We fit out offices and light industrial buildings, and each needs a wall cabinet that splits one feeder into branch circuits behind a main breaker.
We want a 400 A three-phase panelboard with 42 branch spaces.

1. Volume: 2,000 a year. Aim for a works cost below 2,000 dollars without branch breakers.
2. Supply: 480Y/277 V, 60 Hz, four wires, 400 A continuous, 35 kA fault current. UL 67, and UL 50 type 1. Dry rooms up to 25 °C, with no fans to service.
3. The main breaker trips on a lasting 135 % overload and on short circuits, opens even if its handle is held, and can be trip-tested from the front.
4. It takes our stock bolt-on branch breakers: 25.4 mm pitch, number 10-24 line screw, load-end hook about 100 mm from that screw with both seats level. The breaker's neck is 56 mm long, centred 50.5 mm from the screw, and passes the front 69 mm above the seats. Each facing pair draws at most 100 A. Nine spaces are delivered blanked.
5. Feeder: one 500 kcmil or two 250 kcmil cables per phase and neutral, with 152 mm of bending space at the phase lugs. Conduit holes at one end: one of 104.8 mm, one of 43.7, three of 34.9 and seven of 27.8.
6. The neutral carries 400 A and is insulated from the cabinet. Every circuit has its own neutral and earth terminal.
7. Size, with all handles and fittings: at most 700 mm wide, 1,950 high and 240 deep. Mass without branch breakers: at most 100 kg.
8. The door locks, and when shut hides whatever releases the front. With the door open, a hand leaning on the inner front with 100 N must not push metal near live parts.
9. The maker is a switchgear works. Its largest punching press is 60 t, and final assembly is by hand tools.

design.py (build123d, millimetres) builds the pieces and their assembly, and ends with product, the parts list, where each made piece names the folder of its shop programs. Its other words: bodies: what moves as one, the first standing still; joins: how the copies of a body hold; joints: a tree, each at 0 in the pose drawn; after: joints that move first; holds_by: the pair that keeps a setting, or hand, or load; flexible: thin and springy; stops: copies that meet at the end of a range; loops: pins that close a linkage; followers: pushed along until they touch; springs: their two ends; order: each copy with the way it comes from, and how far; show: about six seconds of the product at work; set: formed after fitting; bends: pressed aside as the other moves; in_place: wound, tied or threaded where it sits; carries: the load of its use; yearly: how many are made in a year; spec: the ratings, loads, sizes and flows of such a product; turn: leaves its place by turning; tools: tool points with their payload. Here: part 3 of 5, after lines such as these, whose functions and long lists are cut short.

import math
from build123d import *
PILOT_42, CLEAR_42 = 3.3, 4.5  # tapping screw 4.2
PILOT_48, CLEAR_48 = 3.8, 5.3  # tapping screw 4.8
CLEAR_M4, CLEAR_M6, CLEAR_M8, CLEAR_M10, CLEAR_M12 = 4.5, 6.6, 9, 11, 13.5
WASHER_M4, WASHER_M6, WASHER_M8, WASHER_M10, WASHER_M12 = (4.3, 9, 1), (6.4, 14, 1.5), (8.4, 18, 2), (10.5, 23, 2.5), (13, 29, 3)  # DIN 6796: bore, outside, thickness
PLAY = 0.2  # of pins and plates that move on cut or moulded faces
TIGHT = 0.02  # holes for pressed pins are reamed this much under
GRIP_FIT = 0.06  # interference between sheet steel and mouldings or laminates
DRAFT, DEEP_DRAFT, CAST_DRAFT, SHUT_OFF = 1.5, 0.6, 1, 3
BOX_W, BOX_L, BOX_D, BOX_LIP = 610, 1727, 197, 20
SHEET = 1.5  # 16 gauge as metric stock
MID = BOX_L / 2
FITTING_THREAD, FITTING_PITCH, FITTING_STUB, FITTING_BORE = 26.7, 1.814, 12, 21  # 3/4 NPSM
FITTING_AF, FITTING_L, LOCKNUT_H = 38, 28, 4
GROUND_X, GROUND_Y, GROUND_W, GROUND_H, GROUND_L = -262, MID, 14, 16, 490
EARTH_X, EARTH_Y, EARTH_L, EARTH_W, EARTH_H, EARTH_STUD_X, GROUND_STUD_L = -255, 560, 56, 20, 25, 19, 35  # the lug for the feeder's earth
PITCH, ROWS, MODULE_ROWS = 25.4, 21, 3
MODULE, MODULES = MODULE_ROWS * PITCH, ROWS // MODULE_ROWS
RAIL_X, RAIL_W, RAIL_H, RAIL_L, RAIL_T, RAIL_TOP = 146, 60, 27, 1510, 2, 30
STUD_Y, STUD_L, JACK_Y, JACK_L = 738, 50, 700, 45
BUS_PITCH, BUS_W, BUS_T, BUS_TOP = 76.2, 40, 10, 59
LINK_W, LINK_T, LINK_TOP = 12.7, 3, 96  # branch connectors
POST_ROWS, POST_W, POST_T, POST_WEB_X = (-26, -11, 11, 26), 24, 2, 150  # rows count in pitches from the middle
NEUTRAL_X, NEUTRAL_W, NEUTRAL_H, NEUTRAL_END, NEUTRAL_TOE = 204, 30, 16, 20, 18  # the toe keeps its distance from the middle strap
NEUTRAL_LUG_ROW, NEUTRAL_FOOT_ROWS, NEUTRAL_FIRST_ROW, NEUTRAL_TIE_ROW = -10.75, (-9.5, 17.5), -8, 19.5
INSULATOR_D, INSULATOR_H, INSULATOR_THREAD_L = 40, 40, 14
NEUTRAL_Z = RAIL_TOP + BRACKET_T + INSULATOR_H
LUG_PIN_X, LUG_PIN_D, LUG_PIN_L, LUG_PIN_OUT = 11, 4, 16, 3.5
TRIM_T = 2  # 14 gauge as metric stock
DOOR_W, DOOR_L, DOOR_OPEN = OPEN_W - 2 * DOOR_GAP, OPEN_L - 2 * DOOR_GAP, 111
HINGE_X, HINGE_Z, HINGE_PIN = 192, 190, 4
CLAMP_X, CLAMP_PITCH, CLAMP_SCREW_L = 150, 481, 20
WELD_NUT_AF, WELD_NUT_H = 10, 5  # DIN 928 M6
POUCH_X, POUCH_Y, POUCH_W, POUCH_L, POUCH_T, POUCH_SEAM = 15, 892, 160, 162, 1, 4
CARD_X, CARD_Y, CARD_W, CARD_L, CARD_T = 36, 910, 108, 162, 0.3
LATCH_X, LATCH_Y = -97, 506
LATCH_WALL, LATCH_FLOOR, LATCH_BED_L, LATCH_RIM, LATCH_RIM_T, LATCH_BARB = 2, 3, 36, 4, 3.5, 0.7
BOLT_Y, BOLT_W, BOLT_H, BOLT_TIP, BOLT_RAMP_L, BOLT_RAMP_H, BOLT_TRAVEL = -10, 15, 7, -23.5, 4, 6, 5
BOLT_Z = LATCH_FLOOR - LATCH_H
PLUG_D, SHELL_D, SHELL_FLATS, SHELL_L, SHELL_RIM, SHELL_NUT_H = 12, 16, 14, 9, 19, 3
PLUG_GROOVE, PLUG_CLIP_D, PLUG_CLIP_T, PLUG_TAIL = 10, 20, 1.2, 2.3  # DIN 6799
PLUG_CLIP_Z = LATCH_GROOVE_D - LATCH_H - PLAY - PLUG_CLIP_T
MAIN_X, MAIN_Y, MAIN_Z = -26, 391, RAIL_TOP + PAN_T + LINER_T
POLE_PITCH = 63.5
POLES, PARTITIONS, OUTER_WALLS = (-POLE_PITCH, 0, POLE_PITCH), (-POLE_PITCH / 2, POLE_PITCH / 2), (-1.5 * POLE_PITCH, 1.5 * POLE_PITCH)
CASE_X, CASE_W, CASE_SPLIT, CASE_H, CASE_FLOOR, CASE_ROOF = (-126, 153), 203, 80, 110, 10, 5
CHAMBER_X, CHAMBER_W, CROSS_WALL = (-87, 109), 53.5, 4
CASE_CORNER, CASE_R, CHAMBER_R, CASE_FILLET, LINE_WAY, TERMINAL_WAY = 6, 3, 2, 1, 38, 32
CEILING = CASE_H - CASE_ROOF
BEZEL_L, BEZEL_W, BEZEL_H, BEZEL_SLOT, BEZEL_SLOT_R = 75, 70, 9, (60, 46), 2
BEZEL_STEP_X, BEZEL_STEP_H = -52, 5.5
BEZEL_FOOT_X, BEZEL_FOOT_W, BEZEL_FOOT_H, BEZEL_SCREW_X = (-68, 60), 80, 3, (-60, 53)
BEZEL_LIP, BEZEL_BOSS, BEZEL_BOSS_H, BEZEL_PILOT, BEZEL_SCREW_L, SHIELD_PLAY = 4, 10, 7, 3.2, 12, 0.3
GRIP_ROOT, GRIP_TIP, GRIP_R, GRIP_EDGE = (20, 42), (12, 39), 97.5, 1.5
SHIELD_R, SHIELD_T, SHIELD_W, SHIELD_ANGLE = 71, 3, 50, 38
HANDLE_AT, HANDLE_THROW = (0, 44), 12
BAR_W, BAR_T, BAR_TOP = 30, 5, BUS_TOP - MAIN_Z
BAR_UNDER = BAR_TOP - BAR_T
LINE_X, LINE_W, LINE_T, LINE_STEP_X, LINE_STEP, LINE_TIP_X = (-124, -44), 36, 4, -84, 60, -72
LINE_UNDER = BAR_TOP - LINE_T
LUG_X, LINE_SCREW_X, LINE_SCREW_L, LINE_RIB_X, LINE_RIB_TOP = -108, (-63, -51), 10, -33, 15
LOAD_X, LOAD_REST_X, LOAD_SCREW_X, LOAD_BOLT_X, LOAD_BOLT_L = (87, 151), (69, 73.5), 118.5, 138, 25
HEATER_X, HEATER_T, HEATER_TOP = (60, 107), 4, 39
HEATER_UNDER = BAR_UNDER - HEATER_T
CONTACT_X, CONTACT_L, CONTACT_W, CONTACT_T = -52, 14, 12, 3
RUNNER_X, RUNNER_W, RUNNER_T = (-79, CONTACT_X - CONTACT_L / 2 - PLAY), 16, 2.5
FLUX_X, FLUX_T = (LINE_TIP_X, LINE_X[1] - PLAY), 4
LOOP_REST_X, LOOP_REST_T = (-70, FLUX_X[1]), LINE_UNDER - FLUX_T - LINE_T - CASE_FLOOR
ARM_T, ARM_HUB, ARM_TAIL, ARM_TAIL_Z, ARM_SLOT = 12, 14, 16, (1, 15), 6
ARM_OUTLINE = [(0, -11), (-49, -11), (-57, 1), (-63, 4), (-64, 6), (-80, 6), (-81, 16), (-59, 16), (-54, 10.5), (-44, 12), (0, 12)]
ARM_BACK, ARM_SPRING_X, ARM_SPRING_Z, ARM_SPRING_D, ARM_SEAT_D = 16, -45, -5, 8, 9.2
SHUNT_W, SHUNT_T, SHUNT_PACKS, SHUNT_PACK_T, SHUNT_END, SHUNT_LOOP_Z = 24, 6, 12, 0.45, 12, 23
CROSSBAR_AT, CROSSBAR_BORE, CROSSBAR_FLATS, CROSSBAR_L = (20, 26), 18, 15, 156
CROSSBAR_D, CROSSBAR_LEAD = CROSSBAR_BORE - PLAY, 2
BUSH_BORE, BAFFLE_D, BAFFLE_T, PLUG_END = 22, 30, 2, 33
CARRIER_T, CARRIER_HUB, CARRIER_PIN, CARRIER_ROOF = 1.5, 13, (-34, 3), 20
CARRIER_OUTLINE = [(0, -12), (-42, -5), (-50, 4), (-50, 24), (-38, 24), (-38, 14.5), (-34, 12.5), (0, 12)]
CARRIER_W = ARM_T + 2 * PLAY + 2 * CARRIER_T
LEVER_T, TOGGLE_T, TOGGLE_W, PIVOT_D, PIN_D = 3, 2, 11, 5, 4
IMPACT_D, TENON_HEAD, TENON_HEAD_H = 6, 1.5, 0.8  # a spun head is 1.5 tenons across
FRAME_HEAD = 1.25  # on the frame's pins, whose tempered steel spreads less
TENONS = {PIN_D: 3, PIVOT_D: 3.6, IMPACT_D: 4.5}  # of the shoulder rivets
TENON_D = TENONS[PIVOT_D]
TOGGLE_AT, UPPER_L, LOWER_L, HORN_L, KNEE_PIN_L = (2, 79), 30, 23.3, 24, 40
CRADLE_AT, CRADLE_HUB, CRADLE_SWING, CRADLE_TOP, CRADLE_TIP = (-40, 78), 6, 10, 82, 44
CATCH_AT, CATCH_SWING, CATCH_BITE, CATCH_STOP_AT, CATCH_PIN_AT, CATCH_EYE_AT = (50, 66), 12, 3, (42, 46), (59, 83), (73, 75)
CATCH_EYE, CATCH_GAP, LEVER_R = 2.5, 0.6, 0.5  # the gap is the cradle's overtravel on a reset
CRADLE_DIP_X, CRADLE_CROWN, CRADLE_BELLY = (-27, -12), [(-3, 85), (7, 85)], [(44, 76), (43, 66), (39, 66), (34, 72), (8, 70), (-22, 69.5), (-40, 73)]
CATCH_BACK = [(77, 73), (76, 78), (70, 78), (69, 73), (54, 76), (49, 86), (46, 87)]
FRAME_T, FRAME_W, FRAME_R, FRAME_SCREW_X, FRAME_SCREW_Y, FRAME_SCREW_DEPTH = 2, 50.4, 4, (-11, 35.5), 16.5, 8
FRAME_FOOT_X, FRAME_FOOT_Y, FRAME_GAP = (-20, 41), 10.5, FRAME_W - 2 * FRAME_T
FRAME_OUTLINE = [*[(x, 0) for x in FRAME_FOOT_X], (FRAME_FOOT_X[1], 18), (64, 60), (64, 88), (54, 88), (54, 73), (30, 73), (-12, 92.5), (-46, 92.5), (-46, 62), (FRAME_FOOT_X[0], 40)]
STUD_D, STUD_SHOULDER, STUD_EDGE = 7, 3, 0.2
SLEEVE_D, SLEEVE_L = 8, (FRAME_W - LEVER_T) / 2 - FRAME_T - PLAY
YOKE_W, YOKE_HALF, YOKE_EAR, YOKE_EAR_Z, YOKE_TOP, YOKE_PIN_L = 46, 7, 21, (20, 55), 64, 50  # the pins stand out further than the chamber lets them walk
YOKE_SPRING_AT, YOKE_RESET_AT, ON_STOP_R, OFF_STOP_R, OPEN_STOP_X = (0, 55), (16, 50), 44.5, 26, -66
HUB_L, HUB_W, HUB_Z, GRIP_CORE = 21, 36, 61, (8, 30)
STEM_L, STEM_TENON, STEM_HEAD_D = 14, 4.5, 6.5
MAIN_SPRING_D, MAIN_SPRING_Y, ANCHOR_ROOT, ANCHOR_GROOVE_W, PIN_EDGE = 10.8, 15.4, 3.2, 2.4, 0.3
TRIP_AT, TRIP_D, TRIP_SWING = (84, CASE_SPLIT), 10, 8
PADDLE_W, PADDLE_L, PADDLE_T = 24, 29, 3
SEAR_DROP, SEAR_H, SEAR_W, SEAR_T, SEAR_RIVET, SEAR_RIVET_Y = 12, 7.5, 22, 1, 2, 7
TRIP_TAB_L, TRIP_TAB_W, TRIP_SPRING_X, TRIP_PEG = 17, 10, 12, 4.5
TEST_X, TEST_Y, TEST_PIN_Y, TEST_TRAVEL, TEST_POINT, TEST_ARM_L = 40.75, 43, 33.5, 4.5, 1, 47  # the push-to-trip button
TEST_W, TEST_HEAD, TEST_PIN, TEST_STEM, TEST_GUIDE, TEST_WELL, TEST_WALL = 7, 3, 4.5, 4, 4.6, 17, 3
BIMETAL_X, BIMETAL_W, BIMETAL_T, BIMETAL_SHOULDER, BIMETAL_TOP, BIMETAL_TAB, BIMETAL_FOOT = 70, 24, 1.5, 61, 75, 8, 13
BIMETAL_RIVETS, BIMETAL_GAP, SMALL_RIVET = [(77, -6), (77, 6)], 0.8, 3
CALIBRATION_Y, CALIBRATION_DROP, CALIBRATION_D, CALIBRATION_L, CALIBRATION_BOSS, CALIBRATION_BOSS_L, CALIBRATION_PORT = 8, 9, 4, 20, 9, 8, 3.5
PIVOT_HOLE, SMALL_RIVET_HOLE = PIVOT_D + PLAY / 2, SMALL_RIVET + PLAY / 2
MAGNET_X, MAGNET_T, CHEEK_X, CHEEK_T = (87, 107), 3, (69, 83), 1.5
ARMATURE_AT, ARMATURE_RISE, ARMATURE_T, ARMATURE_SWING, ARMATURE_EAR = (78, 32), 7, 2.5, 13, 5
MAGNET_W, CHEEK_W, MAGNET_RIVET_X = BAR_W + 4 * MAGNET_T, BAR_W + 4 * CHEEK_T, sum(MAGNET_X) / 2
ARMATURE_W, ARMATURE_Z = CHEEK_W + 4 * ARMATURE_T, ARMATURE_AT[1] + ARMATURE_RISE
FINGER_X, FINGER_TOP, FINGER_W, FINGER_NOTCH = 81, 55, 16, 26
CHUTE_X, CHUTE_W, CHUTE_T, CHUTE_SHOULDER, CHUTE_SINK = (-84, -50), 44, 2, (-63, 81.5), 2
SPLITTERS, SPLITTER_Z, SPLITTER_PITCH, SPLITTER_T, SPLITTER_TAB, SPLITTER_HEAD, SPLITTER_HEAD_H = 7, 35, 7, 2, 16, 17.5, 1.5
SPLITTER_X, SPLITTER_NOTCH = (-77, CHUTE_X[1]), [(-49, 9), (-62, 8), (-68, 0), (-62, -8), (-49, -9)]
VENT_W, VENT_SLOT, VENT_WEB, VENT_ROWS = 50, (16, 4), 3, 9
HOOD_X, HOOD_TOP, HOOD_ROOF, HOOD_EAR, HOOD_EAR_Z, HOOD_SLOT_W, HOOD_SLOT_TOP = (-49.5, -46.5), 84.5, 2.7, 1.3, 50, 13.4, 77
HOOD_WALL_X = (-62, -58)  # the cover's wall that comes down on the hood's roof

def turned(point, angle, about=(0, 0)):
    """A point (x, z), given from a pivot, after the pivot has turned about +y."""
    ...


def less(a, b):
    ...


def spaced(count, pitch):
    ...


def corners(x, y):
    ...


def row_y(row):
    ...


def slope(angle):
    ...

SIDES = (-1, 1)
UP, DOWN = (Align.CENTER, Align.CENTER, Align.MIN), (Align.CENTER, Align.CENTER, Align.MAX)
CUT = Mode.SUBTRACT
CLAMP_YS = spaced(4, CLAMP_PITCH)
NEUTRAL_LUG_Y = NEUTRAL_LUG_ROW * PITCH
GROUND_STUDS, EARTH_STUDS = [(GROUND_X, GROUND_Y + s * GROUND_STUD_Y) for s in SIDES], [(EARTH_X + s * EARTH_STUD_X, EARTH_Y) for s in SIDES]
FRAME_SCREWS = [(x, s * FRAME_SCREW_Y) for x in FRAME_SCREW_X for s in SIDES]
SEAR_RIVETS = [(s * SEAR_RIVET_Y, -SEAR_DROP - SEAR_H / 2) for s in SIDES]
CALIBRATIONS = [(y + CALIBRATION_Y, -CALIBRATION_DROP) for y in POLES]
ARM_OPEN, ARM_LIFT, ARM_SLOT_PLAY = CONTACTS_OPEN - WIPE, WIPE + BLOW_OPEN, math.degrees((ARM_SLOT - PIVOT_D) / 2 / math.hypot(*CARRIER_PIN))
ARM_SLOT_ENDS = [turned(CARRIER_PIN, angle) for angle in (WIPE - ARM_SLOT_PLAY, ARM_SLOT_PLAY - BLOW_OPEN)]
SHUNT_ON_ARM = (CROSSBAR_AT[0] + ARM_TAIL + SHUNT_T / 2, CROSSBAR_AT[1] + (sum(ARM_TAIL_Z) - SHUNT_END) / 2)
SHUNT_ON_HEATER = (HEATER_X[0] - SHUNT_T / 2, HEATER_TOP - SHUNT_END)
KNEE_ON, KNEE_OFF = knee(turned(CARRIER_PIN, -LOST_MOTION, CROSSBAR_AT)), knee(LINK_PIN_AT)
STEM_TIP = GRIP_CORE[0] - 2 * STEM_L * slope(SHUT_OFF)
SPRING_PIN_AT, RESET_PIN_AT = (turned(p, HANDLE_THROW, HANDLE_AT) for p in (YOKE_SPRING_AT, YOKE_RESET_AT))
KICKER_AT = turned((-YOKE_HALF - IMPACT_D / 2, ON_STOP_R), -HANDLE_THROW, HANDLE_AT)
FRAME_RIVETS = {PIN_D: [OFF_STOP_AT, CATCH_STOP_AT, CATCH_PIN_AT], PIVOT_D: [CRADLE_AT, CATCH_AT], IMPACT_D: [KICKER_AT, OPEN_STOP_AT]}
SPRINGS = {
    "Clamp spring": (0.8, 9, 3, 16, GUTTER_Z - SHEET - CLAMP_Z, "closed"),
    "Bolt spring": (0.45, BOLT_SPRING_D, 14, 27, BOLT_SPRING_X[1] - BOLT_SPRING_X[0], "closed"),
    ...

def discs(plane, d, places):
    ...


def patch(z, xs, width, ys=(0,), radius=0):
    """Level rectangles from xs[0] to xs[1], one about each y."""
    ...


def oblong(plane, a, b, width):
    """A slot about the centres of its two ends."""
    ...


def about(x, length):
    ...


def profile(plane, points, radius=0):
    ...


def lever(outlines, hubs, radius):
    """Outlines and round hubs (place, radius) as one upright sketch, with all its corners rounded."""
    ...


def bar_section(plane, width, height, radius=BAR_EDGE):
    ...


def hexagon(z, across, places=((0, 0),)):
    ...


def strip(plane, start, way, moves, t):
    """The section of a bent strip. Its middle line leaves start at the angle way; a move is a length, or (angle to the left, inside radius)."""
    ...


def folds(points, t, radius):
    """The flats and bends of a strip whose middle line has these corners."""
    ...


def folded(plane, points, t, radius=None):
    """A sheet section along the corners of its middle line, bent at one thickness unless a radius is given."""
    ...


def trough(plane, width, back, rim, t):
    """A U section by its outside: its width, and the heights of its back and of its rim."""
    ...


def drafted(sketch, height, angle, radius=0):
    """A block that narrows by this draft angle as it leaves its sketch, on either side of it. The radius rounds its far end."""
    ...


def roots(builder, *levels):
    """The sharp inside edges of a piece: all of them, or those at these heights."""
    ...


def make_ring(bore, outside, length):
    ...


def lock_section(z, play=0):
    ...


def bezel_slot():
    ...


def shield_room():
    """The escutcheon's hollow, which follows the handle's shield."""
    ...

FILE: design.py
def make_escutcheon():
    """Its lips reach into the cover's window and lie close on the handle's shield, to keep the arc's gas from the hand."""
    with BuildPart() as bezel:
        extrude(patch(0, BEZEL_FOOT_X, BEZEL_FOOT_W, radius=CASE_R), BEZEL_FOOT_H, taper=DRAFT)
        extrude(patch(0, (BEZEL_STEP_X, 0), BEZEL_W, radius=CASE_FILLET), BEZEL_STEP_H, taper=DRAFT)
        extrude(patch(0, about(0, BEZEL_L), BEZEL_W, radius=CASE_FILLET), BEZEL_H, taper=DRAFT)
        add(drafted(patch(0, about(0, BEZEL_L), SHIELD_W, radius=CHAMBER_R), -BEZEL_LIP, DRAFT))
        add([bezel_slot(), shield_room()], mode=CUT)
        extrude(discs(Plane.XY, TEST_PIN + 2 * PLAY, [(TEST_X, TEST_PIN_Y)]), BEZEL_FOOT_H, mode=CUT)
        with Locations(*[(x, 0, BEZEL_FOOT_H) for x in BEZEL_SCREW_X]):
            CounterSinkHole(CLEAR_42 / 2, 4, counter_sink_angle=90)
    return bezel.part


def make_handle():
    """Upright about its pivot: curved shield, a grip that is hollow for the stem, and a hub that is pressed over the yoke's bridge."""
    mean, root = SHIELD_R - SHIELD_T / 2, SHIELD_R - 2
    with BuildPart() as grip:
        for plane, foot, tip, mode in zip((Plane.XZ, Plane.YZ), GRIP_ROOT, GRIP_TIP, (Mode.ADD, Mode.INTERSECT)):
            extrude(profile(plane, [(-foot / 2, root), (foot / 2, root), (tip / 2, GRIP_R), (-tip / 2, GRIP_R)]), SHIELD_W, both=True, mode=mode)
        fillet([edge for edge in grip.edges() if edge.center().Z > SHIELD_R], GRIP_EDGE)
    with BuildPart() as handle:
        extrude(strip(Plane.XZ, turned((0, mean), -SHIELD_ANGLE), SHIELD_ANGLE, [(-2 * SHIELD_ANGLE, SHIELD_R - SHIELD_T)], SHIELD_T), SHIELD_W / 2, both=True)
        add(grip.part)
        add(drafted(patch(root, about(0, HUB_L), HUB_W, radius=CASE_FILLET), HUB_Z - root, DRAFT))
        extrude(patch(HUB_Z, about(0, 2 * YOKE_HALF - GRIP_FIT), HUB_W), YOKE_TOP - HUB_Z, mode=CUT)
        add(drafted(patch(YOKE_TOP, about(0, GRIP_CORE[0]), GRIP_CORE[1], radius=CASE_R), GRIP_R - YOKE_TOP - CASE_ROOF, SHUT_OFF, CASE_FILLET), mode=CUT)
    return handle.part


# ---- Main breaker: current path


def line_loop():
    """Start and moves of the line terminal: the lug's seat, a step down to the floor, and a turn back to the contact."""
    high, low, setback = BAR_TOP - LINE_T / 2, CASE_FLOOR + LINE_T / 2, 1.5 * LINE_T * slope(LINE_STEP / 2)
    line = [(LINE_X[0], high), (LINE_STEP_X + setback, high), (LINE_STEP_X + setback + (high - low) / slope(LINE_STEP), low), (LINE_X[1], low)]
    return line[0], [*folds(line, LINE_T, LINE_T), (180, (high - low - LINE_T) / 2), LINE_X[1] - LINE_TIP_X]


def make_line_terminal():
    """Under the contact its current runs against the arm's, so that a short circuit blows the arm open."""
    start, moves = line_loop()
    with BuildPart() as bar:
        extrude(strip(Plane.XZ, start, 0, moves, LINE_T), LINE_W / 2, both=True)
        for d, x in ((CLEAR_M10, LUG_X), (LUG_PIN_D + PLAY, LUG_X + LUG_PIN_X)):
            extrude(discs(Plane.XY.offset(LINE_UNDER), d, [(x, 0)]), LINE_T, mode=CUT)
        extrude(discs(Plane.XY.offset(CASE_FLOOR), 4, [(x, 0) for x in LINE_SCREW_X]), LINE_T, mode=CUT)  # M4
    return bar.part


def make_flux_plate():
    """Screens the contact from the field of the loop's lower leg."""
    with BuildPart() as plate:
        extrude(patch(0, FLUX_X, LINE_W, radius=FLUX_T / 2), FLUX_T)
    return plate.part


def make_contact_rest():
    """Fills the loop under the flux plate and takes the closing blow. The screws' ends lie in its fork."""
    with BuildPart() as rest:
        extrude(patch(0, LOOP_REST_X, LINE_W, radius=FLUX_T / 2), LOOP_REST_T)
        with BuildSketch():
            SlotCenterPoint((LOOP_REST_X[0], 0), (LINE_SCREW_X[1], 0), CLEAR_M4)
        extrude(amount=LOOP_REST_T, mode=CUT)
    return rest.part


def make_arc_runner():
    """Leads the arc's foot off the fixed contact into the chute. Its face is smooth, and lies just under the contact's."""
    with BuildPart() as runner:
        extrude(patch(0, RUNNER_X, RUNNER_W, radius=RUNNER_T), RUNNER_T)
    return runner.part


def heater_line():
    x, z = HEATER_X[0] + HEATER_T / 2, HEATER_UNDER + HEATER_T / 2
    return [(x, HEATER_TOP), (x, z), (HEATER_X[1], z)]


def make_heater():
    """Carries the pole's current from the shunt to the load terminal, under the bimetal's foot: 110 micro-ohm, 17 W at 400 A."""
    with BuildPart() as heater:
        extrude(folded(Plane.XZ, heater_line(), HEATER_T), BAR_W / 2, both=True)
        extrude(discs(Plane.XY.offset(HEATER_UNDER), SMALL_RIVET_HOLE, [*BIMETAL_RIVETS, (MAGNET_RIVET_X, 0)]), HEATER_T, mode=CUT)
    return heater.part


def make_load_terminal():
    with BuildPart() as bar:
        extrude(patch(0, LOAD_X, BAR_W, radius=BAR_T / 2), BAR_T)
        extrude(discs(Plane.XY, CLEAR_M10, [(LOAD_BOLT_X, 0)]), BAR_T, mode=CUT)
        extrude(discs(Plane.XY, CLEAR_48, [(LOAD_SCREW_X, 0)]), BAR_T, mode=CUT)
        extrude(discs(Plane.XY, SMALL_RIVET_HOLE, [(MAGNET_RIVET_X, 0)]), BAR_T, mode=CUT)
    return bar.part


def make_contact():
    with BuildPart() as tip:
        extrude(patch(0, about(0, CONTACT_L), CONTACT_W, radius=1.5), CONTACT_T)
        chamfer(tip.edges().group_by(Axis.Z)[-1], 0.5)
    return tip.part


def arm_blank():
    tail = [turned(p, -ARM_OPEN) for p in ((0, -ARM_HUB / 2), *((ARM_TAIL, z) for z in ARM_TAIL_Z), (0, ARM_HUB - 2))]
    with BuildPart() as blank:
        extrude(lever([ARM_OUTLINE, tail], [((0, 0), ARM_HUB)], 1), ARM_T / 2, both=True)
    return blank.part


def make_contact_arm():
    """Shut, about the crossbar. The carrier's rivet passes its slot, which limits the wipe and lets a short circuit blow the contact 12 open."""
    with BuildPart() as arm:
        add(arm_blank())
        extrude(discs(Plane.XZ, CROSSBAR_BORE, [(0, 0)]), ARM_T, both=True, mode=CUT)
        extrude(oblong(Plane.XZ, *ARM_SLOT_ENDS, ARM_SLOT), ARM_T, both=True, mode=CUT)
        extrude(discs(Plane.XY.offset(ARM_SPRING_Z), ARM_SEAT_D, [(ARM_SPRING_X, 0)]), ARM_BACK - ARM_SPRING_Z, mode=CUT)
    return arm.part


def make_arc_plate(upset=True):
    """Its tabs pass the chute's sides and are spread behind them."""
    x, across = sum(SPLITTER_X) / 2, CHUTE_W + 2 * CHUTE_T
    with BuildPart() as plate:
        extrude(patch(0, SPLITTER_X, CHUTE_W, radius=2), SPLITTER_T)
        if upset:
            extrude(patch(0, about(x, SPLITTER_TAB), across), SPLITTER_T)
            extrude(patch(0, about(x, SPLITTER_HEAD), SPLITTER_HEAD_H, spaced(2, across + SPLITTER_HEAD_H)), SPLITTER_T)
        else:
            extrude(patch(0, about(x, SPLITTER_TAB), across + 2 * SPLITTER_HEAD_H * SPLITTER_HEAD / SPLITTER_TAB), SPLITTER_T)
        extrude(profile(Plane.XY, SPLITTER_NOTCH, 0.9), SPLITTER_T, both=True, mode=CUT)
    return plate.part


def make_chute_side():
    foot, top = CASE_FLOOR - CHUTE_SINK, CEILING - PLAY
    edge = [(CHUTE_X[0], foot), (CHUTE_X[1], foot), (CHUTE_X[1], CHUTE_SHOULDER[1]), CHUTE_SHOULDER, (CHUTE_SHOULDER[0], top), (CHUTE_X[0], top)]
    with BuildPart() as side:
        extrude(profile(Plane.XZ, edge, 1), CHUTE_T / 2, both=True)
        with Locations(*[(sum(SPLITTER_X) / 2, 0, SPLITTER_Z + k * SPLITTER_PITCH) for k in range(SPLITTERS)]):
            Box(SPLITTER_TAB + PLAY, CHUTE_T, SPLITTER_T + PLAY, align=UP, mode=CUT)
    return side.part


def make_vent_plate():
    """Slotted behind every gap of the arc plates, and above them. The gas rises on both its sides and leaves over the lug."""
    first = SPLITTER_Z + (SPLITTER_PITCH + SPLITTER_T) / 2
    with BuildPart() as plate:
        extrude(patch(BAR_TOP, about(0, CHUTE_T), VENT_W), CEILING - PLAY - BAR_TOP)
        with BuildSketch(Plane.YZ):
            with Locations(*[(y, first + k * SPLITTER_PITCH) for y in spaced(2, VENT_SLOT[0] + VENT_WEB) for k in range(VENT_ROWS)]):
                SlotOverall(*VENT_SLOT)
        extrude(amount=CHUTE_T, both=True, mode=CUT)
    return plate.part


def make_arc_hood():
    """Parts the arc chute from mechanism, handle and trip unit. Only the arm and the line terminal pass it."""
    half, ear, way = CHAMBER_W / 2 - PLAY, CHAMBER_W / 2 + HOOD_EAR, LINE_W / 2 + 2 * PLAY
    wall = [(half - (CASE_SPLIT - z) * slope(DEEP_DRAFT), z) for z in (CASE_FLOOR + CASE_FILLET, HOOD_EAR_Z)]
    side = [(HOOD_SLOT_W / 2, HOOD_SLOT_TOP), (HOOD_SLOT_W / 2, BAR_TOP + 2 * PLAY), (way, BAR_TOP + 2 * PLAY), (way, CASE_FLOOR), (wall[0][0] - CASE_FILLET, CASE_FLOOR), *wall,
            (ear, HOOD_EAR_Z), (ear, CASE_SPLIT - PLAY), (half, CASE_SPLIT - PLAY), (half, HOOD_TOP)]
    back = Plane.YZ.offset(HOOD_X[0])
    with BuildPart() as hood:
        extrude(profile(back, side + [(-y, z) for y, z in reversed(side)]), HOOD_X[1] - HOOD_X[0], dir=(1, 0, 0))
        with BuildSketch(back, mode=Mode.PRIVATE) as roof:
            with Locations((0, HOOD_TOP - HOOD_ROOF / 2)):
                Rectangle(2 * half, HOOD_ROOF)
        add(drafted(roof.sketch, HOOD_WALL_X[0] - HOOD_X[0], DEEP_DRAFT))
    return hood.part


# ---- Main breaker: mechanism


def make_frame_plate(side):
    """A cheek of the mechanism's frame, with its foot turned in. Seven shoulder rivets tie the two."""
    y, z = (FRAME_W - FRAME_T) / 2, CASE_FLOOR + FRAME_T / 2
    with BuildPart() as plate:
        extrude(folded(Plane.YZ, [(side * FRAME_FOOT_Y, z), (side * y, z), (side * y, CEILING)], FRAME_T), CASE_W / 2, both=True)
        extrude(profile(Plane.XZ, FRAME_OUTLINE, FRAME_R), FRAME_W, both=True, mode=Mode.INTERSECT)
        for d, places in ((BUSH_BORE, [CROSSBAR_AT]), (PIVOT_D, [HANDLE_AT]), *((TENONS[d], places) for d, places in FRAME_RIVETS.items())):
            extrude(discs(Plane.XZ, d, places), FRAME_W, both=True, mode=CUT)
        extrude(discs(Plane.XY.offset(CASE_FLOOR), CLEAR_42, FRAME_SCREWS), FRAME_T, mode=CUT)
    return plate.part


def make_near_frame_plate():
    return make_frame_plate(-1)


def make_far_frame_plate():
    return make_frame_plate(1)


def make_handle_pivot(upset=True):
    with BuildPart() as stud:
        Cylinder(STUD_D / 2, STUD_SHOULDER, align=UP)
        chamfer(stud.edges().group_by(Axis.Z)[-1], STUD_EDGE)
        if upset:
            Cylinder(PIVOT_D / 2, FRAME_T, align=DOWN)
            extrude(discs(Plane.XY.offset(-FRAME_T), TENON_HEAD * PIVOT_D, [(0, 0)]), -TENON_HEAD_H)
        else:
            Cylinder(PIVOT_D / 2, FRAME_T + TENON_HEAD_H * TENON_HEAD**2, align=DOWN)
    return stud.part


def make_spring_anchor(d, length):
    """A pin with a groove for each main spring's loop."""
    with BuildPart() as pin:
        add(make_pin(d, length))
        with Locations(*[(0, 0, (length - ANCHOR_GROOVE_W) / 2 + s * MAIN_SPRING_Y) for s in SIDES]):
            add(make_ring(ANCHOR_ROOT, 2 * d, ANCHOR_GROOVE_W), mode=CUT)
    return pin.part


def make_knee_pin():
    return make_spring_anchor(PIVOT_D, KNEE_PIN_L)


def make_spring_bar():
    return make_spring_anchor(PIN_D, YOKE_PIN_L)


def make_pivot_sleeve():
    return make_ring(PIVOT_HOLE, SLEEVE_D, SLEEVE_L)


def crossbar_section(under=0):
    """A square that turns on its round corners."""
    with BuildSketch(Plane.XZ) as section:
        Circle((CROSSBAR_D - under) / 2)
        Rectangle(CROSSBAR_FLATS - under, CROSSBAR_FLATS - under, mode=Mode.INTERSECT)
    return section.sketch


def make_crossbar():
    half, radius = CROSSBAR_L / 2, CROSSBAR_D / 2 - CROSSBAR_LEAD
    with BuildPart() as bar:
        extrude(crossbar_section(), half, both=True)
        for side in SIDES:
            revolve(profile(Plane.XY, [(radius, side * half), (2 * radius, side * half), (2 * radius, side * (half - radius))]), Axis.Y, mode=CUT)
    return bar.part


def bush_bore(side):
    return drafted(crossbar_section(under=-PLAY / 2), side * POLE_PITCH / 2, -DEEP_DRAFT)


def make_crossbar_bush():
    """Sets the pitch of two carriers, and is the crossbar's journal in frame and partition. Its baffle runs in the partition's groove and parts the poles."""
    journal, baffle = (discs(Plane.XZ, d, [(0, 0)]) for d in (BUSH_BORE - PLAY / 2, BAFFLE_D))
    with BuildPart() as bush:
        extrude(baffle, BAFFLE_T / 2, both=True)
        add([drafted(journal, side * (POLE_PITCH - CARRIER_W) / 2, DEEP_DRAFT) for side in SIDES])
        add([bush_bore(side) for side in SIDES], mode=CUT)
    return bush.part


def make_arm_carrier(crimped=True):
    """It slides along the crossbar to its bush, and its hubs are then crimped onto the flats."""
    with BuildPart() as carrier:
        extrude(lever([CARRIER_OUTLINE], [((0, 0), CARRIER_HUB)], 1), CARRIER_W, both=True)
        extrude(trough(Plane.YZ, CARRIER_W, CARRIER_ROOF + CARRIER_T, -2 * CARRIER_HUB, CARRIER_T), CASE_W / 2, both=True, mode=Mode.INTERSECT)
        extrude(crossbar_section(under=0 if crimped else -PLAY), CARRIER_W, both=True, mode=CUT)
        extrude(discs(Plane.XZ, PIVOT_HOLE, [CARRIER_PIN]), CARRIER_W, both=True, mode=CUT)
    return carrier.part


def make_lower_link():
    with BuildPart() as link:
        with BuildSketch(Plane.XZ):
            SlotCenterPoint((LOWER_L / 2, 0), (LOWER_L, 0), TOGGLE_W)
        extrude(amount=TOGGLE_T / 2, both=True)
        extrude(discs(Plane.XZ, TENON_D, [(0, 0)]), TOGGLE_T, both=True, mode=CUT)
        extrude(discs(Plane.XZ, PIVOT_D - TIGHT, [(LOWER_L, 0)]), TOGGLE_T, both=True, mode=CUT)
    return link.part


def make_upper_link():
    """As it stands at ON, about its rivet, with its horn under the kicker pin."""
    end, horn = less(KNEE_ON, TOGGLE_AT), KICKER_AT[1] - IMPACT_D / 2 - TOGGLE_AT[1]
    with BuildPart() as link:
        with BuildSketch(Plane.XZ):
            SlotCenterPoint((end[0] / 2, end[1] / 2), end, TOGGLE_W)
        extrude(amount=TOGGLE_T / 2, both=True)
        extrude(profile(Plane.XZ, [(0, horn), (-HORN_L, horn), (-HORN_L, 0), (0, -TOGGLE_W / 2)], 1), TOGGLE_T / 2, both=True)
        extrude(discs(Plane.XZ, TENON_D, [(0, 0)]), TOGGLE_T, both=True, mode=CUT)
        extrude(discs(Plane.XZ, PIVOT_HOLE, [end]), TOGGLE_T, both=True, mode=CUT)
    return link.part


def make_shoulder_rivet(d, gap, sheet, upset=True, head=TENON_HEAD):
    """Its shoulder holds two links or frame plates this far apart when its ends are spun over."""
    tenon = TENONS[d] / 2
    with BuildPart() as rivet:
        Cylinder(d / 2, gap)
        if upset:
            Cylinder(tenon, gap + 2 * sheet)
            with Locations(*[(0, 0, z) for z in spaced(2, gap + 2 * sheet + TENON_HEAD_H)]):
                Cylinder(head * tenon, TENON_HEAD_H)
        else:
            Cylinder(tenon, gap + 2 * sheet + 2 * TENON_HEAD_H * head**2)
    return rivet.part


def make_link_rivet(gap, upset=True):
    return make_shoulder_rivet(PIVOT_D, gap, TOGGLE_T, upset)


def make_frame_rivet(d, upset=True):
    return make_shoulder_rivet(d, FRAME_GAP, FRAME_T, upset, FRAME_HEAD)


def make_cradle(grinding_stock=0):
    """Latched. On a trip the dip meets the kicker pin, and the long nose holds the catch open until the yoke's reset pin has ridden up the hump."""
    dip = turned(less(KICKER_AT, CRADLE_AT), CRADLE_SWING, CRADLE_AT)[1] - IMPACT_D / 2
    hump_x, hump, latch = RESET_PIN_AT[0], RESET_PIN_AT[1] - PIN_D / 2, CRADLE_TOP + grinding_stock
    back = [(CRADLE_AT[0], CRADLE_TOP), (CRADLE_DIP_X[0], dip), (CRADLE_DIP_X[1], dip), *CRADLE_CROWN, (hump_x - 9, CRADLE_TOP), (hump_x - 1, hump), (hump_x + 3, hump), (hump_x + 10, latch), (CRADLE_TIP, latch)]
    with BuildPart() as cradle:
        extrude(lever([back + CRADLE_BELLY], [(CRADLE_AT, CRADLE_HUB)], LEVER_R), LEVER_T / 2, both=True)
        extrude(discs(Plane.XZ, PIVOT_HOLE, [CRADLE_AT, TOGGLE_AT]), LEVER_T, both=True, mode=CUT)
    return cradle.part

def make_cradle_catch(grinding_stock=0):
    """The cradle pushes its lip aside unless its tail stands on the sear. Its spring lifts the tail, and its leg ends the swing."""
    lip, throat, tail = CRADLE_TOP + CATCH_GAP, CRADLE_TIP + 1, TRIP_AT[1] - SEAR_DROP
    leg = turned(less(CATCH_STOP_AT, CATCH_AT), -CATCH_SWING, CATCH_AT)[0] + PIN_D / 2
    hip, foot = CATCH_AT[1] - 3, CATCH_STOP_AT[1] - 3
    front = [(CRADLE_TIP - CATCH_BITE, lip + 1.5), (CRADLE_TIP - CATCH_BITE, lip - grinding_stock), (throat, lip - grinding_stock), (throat, hip), (leg, hip - 5), (leg, foot), (leg + 4, foot)]
    rear = [(CATCH_AT[0] + 5, hip), (CATCH_AT[0] + 9, tail), (TRIP_AT[0], tail), (TRIP_AT[0], tail + 1.5), *CATCH_BACK]
    with BuildPart() as catch:
        extrude(profile(Plane.XZ, front + rear, LEVER_R), LEVER_T / 2, both=True)
        extrude(discs(Plane.XZ, PIVOT_HOLE, [CATCH_AT]), LEVER_T, both=True, mode=CUT)
        extrude(discs(Plane.XZ, CATCH_EYE, [CATCH_EYE_AT]), LEVER_T, both=True, mode=CUT)
    return catch.part


def make_handle_yoke():
    """Upright about its pivot. The main springs pull its forks down onto the studs."""
    low, high = YOKE_EAR_Z
    edge = [(-YOKE_HALF, -4), (YOKE_HALF, -4), (YOKE_HALF, 6), (YOKE_EAR, low), (YOKE_EAR, high), (YOKE_HALF, high + 2), (YOKE_HALF, YOKE_TOP + 2), (-YOKE_HALF, YOKE_TOP + 2)]
    with BuildPart() as yoke:
        extrude(trough(Plane.YZ, YOKE_W, YOKE_TOP, -STUD_D, FRAME_T), 2 * YOKE_EAR, both=True)
        extrude(profile(Plane.XZ, edge, 1), YOKE_W, both=True, mode=Mode.INTERSECT)
        with BuildSketch(Plane.XZ):
            SlotCenterPoint((0, -STUD_D), (0, 0), STUD_D + PLAY / 2)
        extrude(amount=YOKE_W, both=True, mode=CUT)
        extrude(discs(Plane.XZ, PIN_D - TIGHT, [YOKE_SPRING_AT, YOKE_RESET_AT]), YOKE_W, both=True, mode=CUT)
        extrude(discs(Plane.XY.offset(YOKE_TOP), STEM_TENON, [(0, 0)]), -FRAME_T, mode=CUT)
    return yoke.part


def make_handle_stem(upset=True):
    """Riveted into the yoke's bridge. It tapers like the hollow of the grip, and takes the hand's force."""
    with BuildPart() as stem:
        Cone(GRIP_CORE[0] / 2, STEM_TIP / 2, STEM_L, align=UP)
        if upset:
            Cylinder(STEM_TENON / 2, FRAME_T, align=DOWN)
            extrude(discs(Plane.XY.offset(-FRAME_T), STEM_HEAD_D, [(0, 0)]), -TENON_HEAD_H)
        else:
            Cylinder(STEM_TENON / 2, FRAME_T + TENON_HEAD_H * (STEM_HEAD_D / STEM_TENON) ** 2, align=DOWN)
    return stem.part


# ---- Main breaker: trip unit


def make_trip_bar(tapped=True):
    with BuildPart() as bar:
        extrude(discs(Plane.XZ, TRIP_D, [(0, 0)]), POLE_PITCH + CHAMBER_W / 2 - 2 * PLAY, both=True)
        fillet(bar.edges().filter_by(GeomType.CIRCLE), TRIP_D / 4)
        extrude(patch(0, (0, PADDLE_T), PADDLE_W, POLES), -PADDLE_L)
        extrude(discs(Plane.YZ, SEAR_RIVET + PLAY / 2, SEAR_RIVETS), PADDLE_T, mode=CUT)
        add(drafted(discs(Plane.YZ, CALIBRATION_BOSS, CALIBRATIONS), CALIBRATION_BOSS_L, DRAFT))
        for y, seat, length in ((0, TRIP_SPRING_X, TRIP_TAB_L), (TEST_Y, TRIP_AT[0] - TEST_X - TEST_STEM / 2 + TEST_POINT, -TEST_ARM_L)):  # arms for the spring and the button
            with BuildSketch(Plane.YZ, mode=Mode.PRIVATE) as root:
                with Locations((y, 0)):
                    Rectangle(TRIP_TAB_W, PADDLE_T + 2 * seat * slope(DEEP_DRAFT))
            add(drafted(root.sketch, length, DEEP_DRAFT))
        if tapped:
            extrude(discs(Plane.YZ, CALIBRATION_D, CALIBRATIONS), CALIBRATION_BOSS_L, mode=CUT)  # M4
    return bar.part


def make_sear():
    """On the trip bar's middle paddle. The catch's tail stands on its edge, and slides down its face on a trip."""
    with BuildPart() as sear:
        extrude(bar_section(Plane.YZ.shift_origin((0, 0, -SEAR_DROP - SEAR_H)), SEAR_W, SEAR_H), -SEAR_T)
        extrude(discs(Plane.YZ, SEAR_RIVET + PLAY / 2, SEAR_RIVETS), -SEAR_T, mode=CUT)
    return sear.part


def make_trip_button():
    """Its pin stands through the escutcheon's foot, inside the main cover's window. Its head reaches over the partition to the stem, and ends the stroke both ways."""
    top, tip = Plane.XY, Plane.XY.offset(CASE_SPLIT + PADDLE_T / 2 - CASE_H)
    pin = (0, TEST_PIN_Y - TEST_Y)
    with BuildPart() as button:
        add(drafted(discs(tip, TEST_STEM, [(0, 0)]), -tip.origin.Z - TEST_HEAD, -DEEP_DRAFT))
        chamfer(button.edges().group_by(Axis.Z)[0], TEST_POINT)
        add(drafted(oblong(top, pin, (0, 0), TEST_W), -TEST_HEAD, DRAFT))
        add(drafted(discs(top, TEST_PIN, [pin]), BEZEL_FOOT_H + TEST_TRAVEL, DEEP_DRAFT, 0.5))
    return button.part


def make_bimetal():
    """TB1511, DIN 1715, whose copper core leads the heater's warmth up the blade. Its tab moves 0.024 a kelvin.
    Gap (0.8), the sear's bite (0.75) and the blade's give under the latch load (0.75) take 95 K; it rises 63 K at 400 A and 115 K at 135 %."""
    z = BAR_UNDER + BIMETAL_T / 2
    with BuildPart() as blade:
        extrude(folded(Plane.XZ, [(BIMETAL_X + BIMETAL_FOOT, z), (BIMETAL_X, z), (BIMETAL_X, BIMETAL_TOP)], BIMETAL_T), BIMETAL_W / 2, both=True)
        extrude(patch(BIMETAL_SHOULDER, about(BIMETAL_X, BIMETAL_T), BIMETAL_W, [-BIMETAL_TAB]), BIMETAL_TOP, mode=CUT)  # room for the catch's tail
        fillet(roots(blade, BIMETAL_SHOULDER), BIMETAL_T)
        extrude(discs(Plane.XY.offset(BAR_UNDER), SMALL_RIVET_HOLE, BIMETAL_RIVETS), BIMETAL_T, mode=CUT)
    return blade.part


def make_magnet_yoke():
    """A steel U round the load terminal. At 2 to 3 kA it draws the armature onto its sloping pole faces."""
    floor, ridge = HEATER_UNDER - MAGNET_T, ARMATURE_AT[0] + ARMATURE_RISE * slope(ARMATURE_SWING / 2)
    edge = [(x, floor) for x in MAGNET_X] + [(x, ARMATURE_Z - (x - ridge) * slope(ARMATURE_SWING)) for x in reversed(MAGNET_X)]
    with BuildPart() as yoke:
        extrude(trough(Plane.YZ, MAGNET_W, floor, ARMATURE_Z, MAGNET_T), CASE_X[1], dir=(1, 0, 0))
        extrude(profile(Plane.XZ, edge), MAGNET_W, both=True, mode=Mode.INTERSECT)
        extrude(discs(Plane.XY.offset(floor), SMALL_RIVET_HOLE, [(MAGNET_RIVET_X, 0)]), MAGNET_T, mode=CUT)
    return yoke.part


def make_armature_bracket():
    """Not magnetic, so that all the flux has to cross the pole faces. Its cheeks carry the armature, which rests on their rim."""
    floor, (rear, front) = HEATER_UNDER - CHEEK_T, CHEEK_X
    edge = [(rear, floor), (front, floor), (front, ARMATURE_Z - CHEEK_T), (ARMATURE_AT[0], ARMATURE_Z), (rear, ARMATURE_Z)]
    with BuildPart() as bracket:
        extrude(trough(Plane.YZ, CHEEK_W, floor, ARMATURE_Z, CHEEK_T), CASE_X[1], dir=(1, 0, 0))
        extrude(profile(Plane.XZ, edge), CHEEK_W, both=True, mode=Mode.INTERSECT)
        extrude(discs(Plane.XZ, SMALL_RIVET + PLAY, [ARMATURE_AT]), CHEEK_W, both=True, mode=CUT)
        extrude(discs(Plane.XY.offset(floor), SMALL_RIVET_HOLE, BIMETAL_RIVETS), CHEEK_T, mode=CUT)
    return bracket.part


def make_armature():
    """Its ears end short of the yoke's legs. Shut, its finger has turned the trip bar 7 degrees."""
    t, (rear, front) = ARMATURE_T, CHEEK_X
    z, root = ARMATURE_Z + t / 2, FINGER_X + 1.5 * t
    with BuildPart() as armature:
        extrude(trough(Plane.YZ.offset(rear), ARMATURE_W, ARMATURE_Z + t, ARMATURE_AT[1] - ARMATURE_EAR, t), front - rear, dir=(1, 0, 0))
        extrude(patch(ARMATURE_Z, (front, MAGNET_X[0]), CHEEK_W), t)
        extrude(patch(ARMATURE_Z, (MAGNET_X[0] - 1, MAGNET_X[1] - 1), ARMATURE_W), t)
        extrude(patch(ARMATURE_Z, (rear, root), FINGER_NOTCH), t, mode=CUT)
        extrude(folded(Plane.XZ, [(MAGNET_X[0], z), (FINGER_X, z), (FINGER_X, FINGER_TOP)], t), FINGER_W / 2, both=True)
        extrude(discs(Plane.XZ, SMALL_RIVET_HOLE, [ARMATURE_AT]), ARMATURE_W, both=True, mode=CUT)
        extrude(discs(Plane.XY.offset(ARMATURE_Z), SMALL_RIVET_HOLE, [(MAGNET_RIVET_X, 0)]), t, mode=CUT)  # a rivet's head seats the spring
    return armature.part


def make_spring(name):
    wire, outside, _, _, fitted, _ = SPRINGS[name]
    return make_ring(outside - 2 * wire, outside, fitted)


# ---- Bought parts

HEXAGONS = {6: (10, 4, 5.2), 8: (13, 5.3, 6.8), 10: (16, 6.4, 8.4), 12: (18, 7.5, 10.8)}  # across flats, head, nut
PAN_HEADS = {4.2: (8, 3.5), 4.8: (9.1, 4), 5.5: (10.4, 4.6), 6: (12, 4.6)}


def make_pan_screw(d, length, pointed=True):
    across, high = PAN_HEADS[d]
    tip = [(0.1 * d, -length), (d / 2, 0.8 * d - length)] if pointed else [(0.4 * d, -length), (d / 2, 0.1 * d - length)]
    with BuildPart() as screw:
        revolve(profile(Plane.XZ, [(0, -length), *tip, (d / 2, 0), (across / 2, 0), (across / 2, high), (0, high)]), Axis.Z)
        fillet(screw.edges().filter_by(GeomType.CIRCLE).group_by(Axis.Z)[-1], high / 2)
        with Locations(Pos(0, 0, high), Pos(0, 0, high) * Rot(0, 0, 90)):
            Box(0.9 * d, 0.2 * d, high / 2, align=DOWN, mode=CUT)
    return screw.part


def make_button_screw():
    d, across, edge, high, socket = 4, 7.6, 0.35, 2.2, 2.5  # ISO 7380 M4
    with BuildPart() as screw:
        with BuildSketch(Plane.XZ):
            with BuildLine():
                Polyline((0.2 * across, high), (0, high), (0, -LINE_SCREW_L), (0.4 * d, -LINE_SCREW_L), (d / 2, 0.1 * d - LINE_SCREW_L), (d / 2, 0), (across / 2, 0), (across / 2, edge))
                RadiusArc((0.2 * across, high), (across / 2, edge), 1.1 * d)
            make_face()
        revolve(axis=Axis.Z)
        extrude(hexagon(high, socket), -0.6 * high, mode=CUT)
    return screw.part


def make_sunk_screw(d, length):
    with BuildPart() as screw:
        revolve(profile(Plane.XZ, [(0, -length), (0.1 * d, -length), (d / 2, 0.8 * d - length), (d / 2, -d / 2), (d, 0), (0, 0)]), Axis.Z)
        Box(1.5 * d, 0.2 * d, 0.2 * d, align=DOWN, mode=CUT)
    return screw.part


def make_bolt(d, length):
    across, high, _ = HEXAGONS[d]
    with BuildPart() as bolt:
        extrude(hexagon(0, across), high)
        Cone(across / 2 + high / slope(30), across / 2, high, align=UP, mode=Mode.INTERSECT)
        Cylinder(d / 2, length, align=DOWN)
        chamfer(bolt.edges().group_by(Axis.Z)[0], 0.6)
    return bolt.part


def make_clamp_screw():
    flange, edge, high = 14.2, 1.1, 6.6  # DIN 6921 M6
    across, head, _ = HEXAGONS[6]
    with BuildPart() as bolt:
        with Locations((0, 0, high - head)):
            add(make_bolt(6, CLAMP_SCREW_L + high - head))
        extrude(hexagon(0, across), high - head)
        revolve(profile(Plane.XZ, [(0, 0), (flange / 2, 0), (flange / 2, edge), (across / 2 - 0.5, 2 * edge), (0, 2 * edge)]), Axis.Z)
        with Locations(Pos(0, 0, high), Pos(0, 0, high) * Rot(0, 0, 90)):
            Box(6.8, 1.2, high / 2, align=DOWN, mode=CUT)
    return bolt.part


def make_nut(d):
    across, _, high = HEXAGONS[d]
    with BuildPart() as nut:
        extrude(hexagon(0, across), high)
        Cylinder(d / 2, high, align=UP, mode=CUT)
    return nut.part


def make_weld_nut():
    with BuildPart() as nut:
        extrude(patch(0, about(0, WELD_NUT_AF), WELD_NUT_AF, radius=1), -WELD_NUT_H)
        Cylinder(6 / 2, WELD_NUT_H, align=DOWN, mode=CUT)  # M6
    return nut.part


def make_bolt_cap():
    """Insulates a bus bolt's head and washer from the strap above, and is soft enough to pass that strap's eye."""
    wall, bore, high = 2, WASHER_M12[1] - GRIP_FIT, WASHER_M12[2] + HEXAGONS[12][1] + PLAY
    with BuildPart() as cap:
        Cylinder(bore / 2 + wall, high + wall, align=UP)
        Cylinder(bore / 2, high, align=UP, mode=CUT)
    return cap.part


def make_wing_nut():
    wing = [(5, 3), (13, 8), (20, 17), (17, 20.8), (13, 20.8), (5, 10)]  # DIN 315 M8
    with BuildPart() as nut:
        Cone(8, 6.4, 10.4, align=UP)
        for side in SIDES:
            extrude(profile(Plane.XZ, [(side * x, z) for x, z in wing], 2), 1.6, both=True)
        Cylinder(4, 10.4, align=UP, mode=CUT)
    return nut.part


def make_clinch_nut(d, shank, body, high):
    with BuildPart() as nut:
        Cylinder(body / 2, high, align=UP)
        Cylinder(shank / 2, 0.9, align=DOWN)
        Cylinder(d / 2, 2 * high, mode=CUT)
    return nut.part


def make_set_screw(d, length):
    with BuildPart() as screw:
        Cylinder(d / 2, length, align=DOWN)
        chamfer(screw.edges().group_by(Axis.Z)[0], min(0.6, 0.12 * d))
        extrude(hexagon(0, d / 2), -0.4 * d, mode=CUT)
    return screw.part


def make_pin(d, length):
    with BuildPart() as pin:
        Cylinder(d / 2, length, align=UP)
        chamfer(pin.edges().filter_by(GeomType.CIRCLE), PIN_EDGE)
    return pin.part


def make_spring_pin(d, length):
    with BuildPart() as pin:
        add(make_coiled_pin(d, length))
        extrude(patch(0, (0, d), 0.1 * d), length, mode=CUT)
    return pin.part


def make_coiled_pin(d, length):
    with BuildPart() as pin:
        add(make_pin(d, length))
        Cylinder(0.3 * d, length, align=UP, mode=CUT)
    return pin.part


def make_clip(groove, outside, thickness):
    with BuildPart() as clip:
        add(make_ring(groove, outside, thickness))
        extrude(patch(0, (0, outside), 0.83 * groove), thickness, mode=CUT)
        with PolarLocations(groove / 2, 2, start_angle=125, angular_range=220):
            Cylinder(groove / 4, thickness, align=UP, mode=CUT)
    return clip.part


def make_rivet(d, grip):
    rim, high = 0.875 * d, 0.6 * d  # DIN 660
    with BuildPart() as rivet:
        with BuildSketch(Plane.XZ):
            with BuildLine():
                Polyline((rim, 0), (d / 2, 0), (d / 2, -grip), (rim, -grip))
                Line((0, high), (0, -grip - high))
                for crown, seat in ((high, 0), (-grip - high, -grip)):
                    TangentArc((0, crown), (rim, seat), tangent=(1, 0))
            make_face()
        revolve(axis=Axis.Z)
    return rivet.part


def make_weld_stud():
    with BuildPart() as stud:
        Cylinder(9 / 2, 1, align=UP)  # ISO 13918 PT M8
        chamfer(stud.edges().group_by(Axis.Z)[-1], 0.25)
        Cylinder(7.2 / 2, 2, align=UP)
        extrude(discs(Plane.XY.offset(2), 8, [(0, 0)]), STUD_L - 2)
        chamfer(stud.edges().group_by(Axis.Z)[-1], 0.75)
    return stud.part


def make_insulator():
    with BuildPart() as post:
        Cylinder(0.4 * INSULATOR_D, INSULATOR_H, align=UP)
        with BuildSketch(Plane.XY.offset(0.3 * INSULATOR_H)):
            RegularPolygon(INSULATOR_D / 2, 8)
        extrude(amount=0.4 * INSULATOR_H)
        with Locations((0, 0, 0), (0, 0, INSULATOR_H)):
            Cylinder(8 / 2, 2 * INSULATOR_THREAD_L, mode=CUT)  # M8
    return post.part


def make_conduit_connector():
    """Compression connector for 3/4 in tubing: shoulder, neck and gland nut outside the wall, thread inside."""
    with BuildPart() as fitting:
        extrude(hexagon(9, FITTING_AF - 2), FITTING_L - 9)
        Cone(FITTING_AF / 2 - 4 + FITTING_L, FITTING_AF / 2 - 4, FITTING_L, align=UP, mode=Mode.INTERSECT)
        extrude(hexagon(0, FITTING_AF), 5)
        Cylinder(FITTING_AF / 2 + 1.5, FITTING_L, align=UP, mode=Mode.INTERSECT)
        Cylinder(FITTING_AF / 2 - 3, 9, align=UP)
        Cylinder(FITTING_THREAD / 2, FITTING_STUB, align=DOWN)
        Cylinder(FITTING_BORE / 2, 2 * FITTING_L, mode=CUT)
        extrude(discs(Plane.XY.offset(5), 23.6, [(0, 0)]), FITTING_L, mode=CUT)
    return fitting.part


def make_conduit_locknut():
    with BuildPart() as nut:
        add(make_ring(FITTING_THREAD, FITTING_AF - 1, LOCKNUT_H))
        with PolarLocations(FITTING_AF / 2, 8):
            Cylinder(3, LOCKNUT_H, align=UP, mode=CUT)
    return nut.part


def make_lock_shell():
    with BuildPart() as shell:
        extrude(lock_section(0), -SHELL_L)
        Cone(SHELL_RIM / 2, SHELL_D / 2, 1.5, align=UP)
        Cylinder((PLUG_D + 0.1) / 2, 2 * SHELL_L, mode=CUT)
    return shell.part


def make_lock_nut():
    with BuildPart() as nut:
        extrude(hexagon(0, SHELL_RIM), SHELL_NUT_H)
        Cylinder(SHELL_D / 2, SHELL_NUT_H, align=UP, mode=CUT)  # M16 x 1
    return nut.part


def make_lock_plug():
    """Unlocked, the notch in its tail faces the bolt and lets it slide back."""
    top, end = TRIM_T + LATCH_RIM_T + 1.5, PLUG_CLIP_Z - PLUG_TAIL
    with BuildPart() as plug:
        extrude(discs(Plane.XY.offset(end), PLUG_D, [(0, 0)]), top - end)
        extrude(discs(Plane.XY.offset(top), PLUG_D + 2, [(0, 0)]), 1)
        extrude(patch(BOLT_Z - PLAY, (-PLUG_D, BOLT_TRAVEL - PLUG_D / 2), PLUG_D), BOLT_H + 3 * PLAY, mode=CUT)
        extrude(patch(top + 1, about(0, 7), 1.5), -SHELL_L, mode=CUT)
        extrude(patch(end, about(0, 2), PLUG_D, [PLUG_D / 2 - 1]), 1, mode=CUT)
        with Locations((0, 0, PLUG_CLIP_Z)):
            add(make_ring(PLUG_GROOVE, PLUG_CLIP_D, PLUG_CLIP_T + PLAY / 2), mode=CUT)
    return plug.part


def make_shunt_end():
    """The foils, press-welded into a solid pad."""
    with BuildPart() as pad:
        Box(SHUNT_T, SHUNT_W, SHUNT_END, align=UP)
    return pad.part


def make_shunt():
    """Its end on the heater, and one round loop up to its end on the arm's tail, which rolls as the arm shuts."""
    (left, start), (right, end), packs = SHUNT_ON_ARM, SHUNT_ON_HEATER, []
    with BuildPart() as shunt:
        with Locations((right, 0, end)):
            add(make_shunt_end())
        for inward in spaced(SHUNT_PACKS, SHUNT_T / SHUNT_PACKS):
            moves = [start - SHUNT_LOOP_Z, (180, (right - left - SHUNT_PACK_T) / 2 - inward), end - SHUNT_LOOP_Z]
            packs += strip(Plane.XZ.offset(SHUNT_W / 2), (left + inward, start), -90, moves, SHUNT_PACK_T).faces()
        extrude(packs, SHUNT_W, dir=(0, 1, 0))
    return shunt.part


def make_pouch():
    with BuildPart() as pouch:
        Box(POUCH_W, POUCH_L, POUCH_T, align=DOWN)
        with Locations((0, POUCH_SEAM, -POUCH_T / 2)):
            Box(POUCH_W - 2 * POUCH_SEAM, POUCH_L, CARD_T, mode=CUT)
    return pouch.part


def make_card():
    with BuildPart() as card:
        Box(CARD_W, CARD_L, CARD_T)
    return card.part


# ---- Places

MAIN, FRONT = Pos(MAIN_X, MAIN_Y, MAIN_Z), Pos(0, MID, BOX_D)
DOOR = Pos(HINGE_X, 0, HINGE_Z) * Rot(0, DOOR_OPEN, 0) * Pos(-HINGE_X, 0, -HINGE_Z) * FRONT
LATCHES = [DOOR * Pos(LATCH_X, s * LATCH_Y, 0) for s in SIDES]
OVER, ALONG_X, ALONG_Y = Rot(180, 0, 0), Rot(0, 90, 0), Rot(-90, 0, 0)
MODULE_YS, ROW_YS = [MID + y for y in spaced(MODULES, MODULE)], [MID + y for y in spaced(ROWS, PITCH)]
STUDS, JACKS = ([(x, MID + y) for x, y in corners(RAIL_X, reach)] for reach in (STUD_Y, JACK_Y))
GROUND_SEATS = [Pos(x, y, SHEET + high) for studs, high in ((GROUND_STUDS, GROUND_H), (EARTH_STUDS, EARTH_H)) for x, y in studs]
POSTS = [(s, row_y(row)) for s in SIDES for row in POST_ROWS]
NEUTRAL_FEET = [(s, row_y(row)) for s in SIDES for row in NEUTRAL_FOOT_ROWS]
NEUTRAL_TIE_Y = row_y(NEUTRAL_TIE_ROW)
LUGS = [*[MAIN * Pos(LUG_X, y, BAR_TOP) for y in POLES], Pos(-NEUTRAL_X, MID + NEUTRAL_LUG_Y, NEUTRAL_Z + NEUTRAL_H) * Rot(0, 0, 90)]
OUTER_LINKS = [(s, y - s * PITCH) for s in SIDES for y in MODULE_YS]  # phases A, B, C in turn from the top
CENTRE_SEATS, OUTER_SEATS = [Pos(0, y, LINK_TOP) for y in MODULE_YS], [Pos(s * BUS_PITCH, y, BUS_TOP + LINK_T) for s, y in OUTER_LINKS]
CLAMPS = [(s, MID + y) for s in SIDES for y in CLAMP_YS]
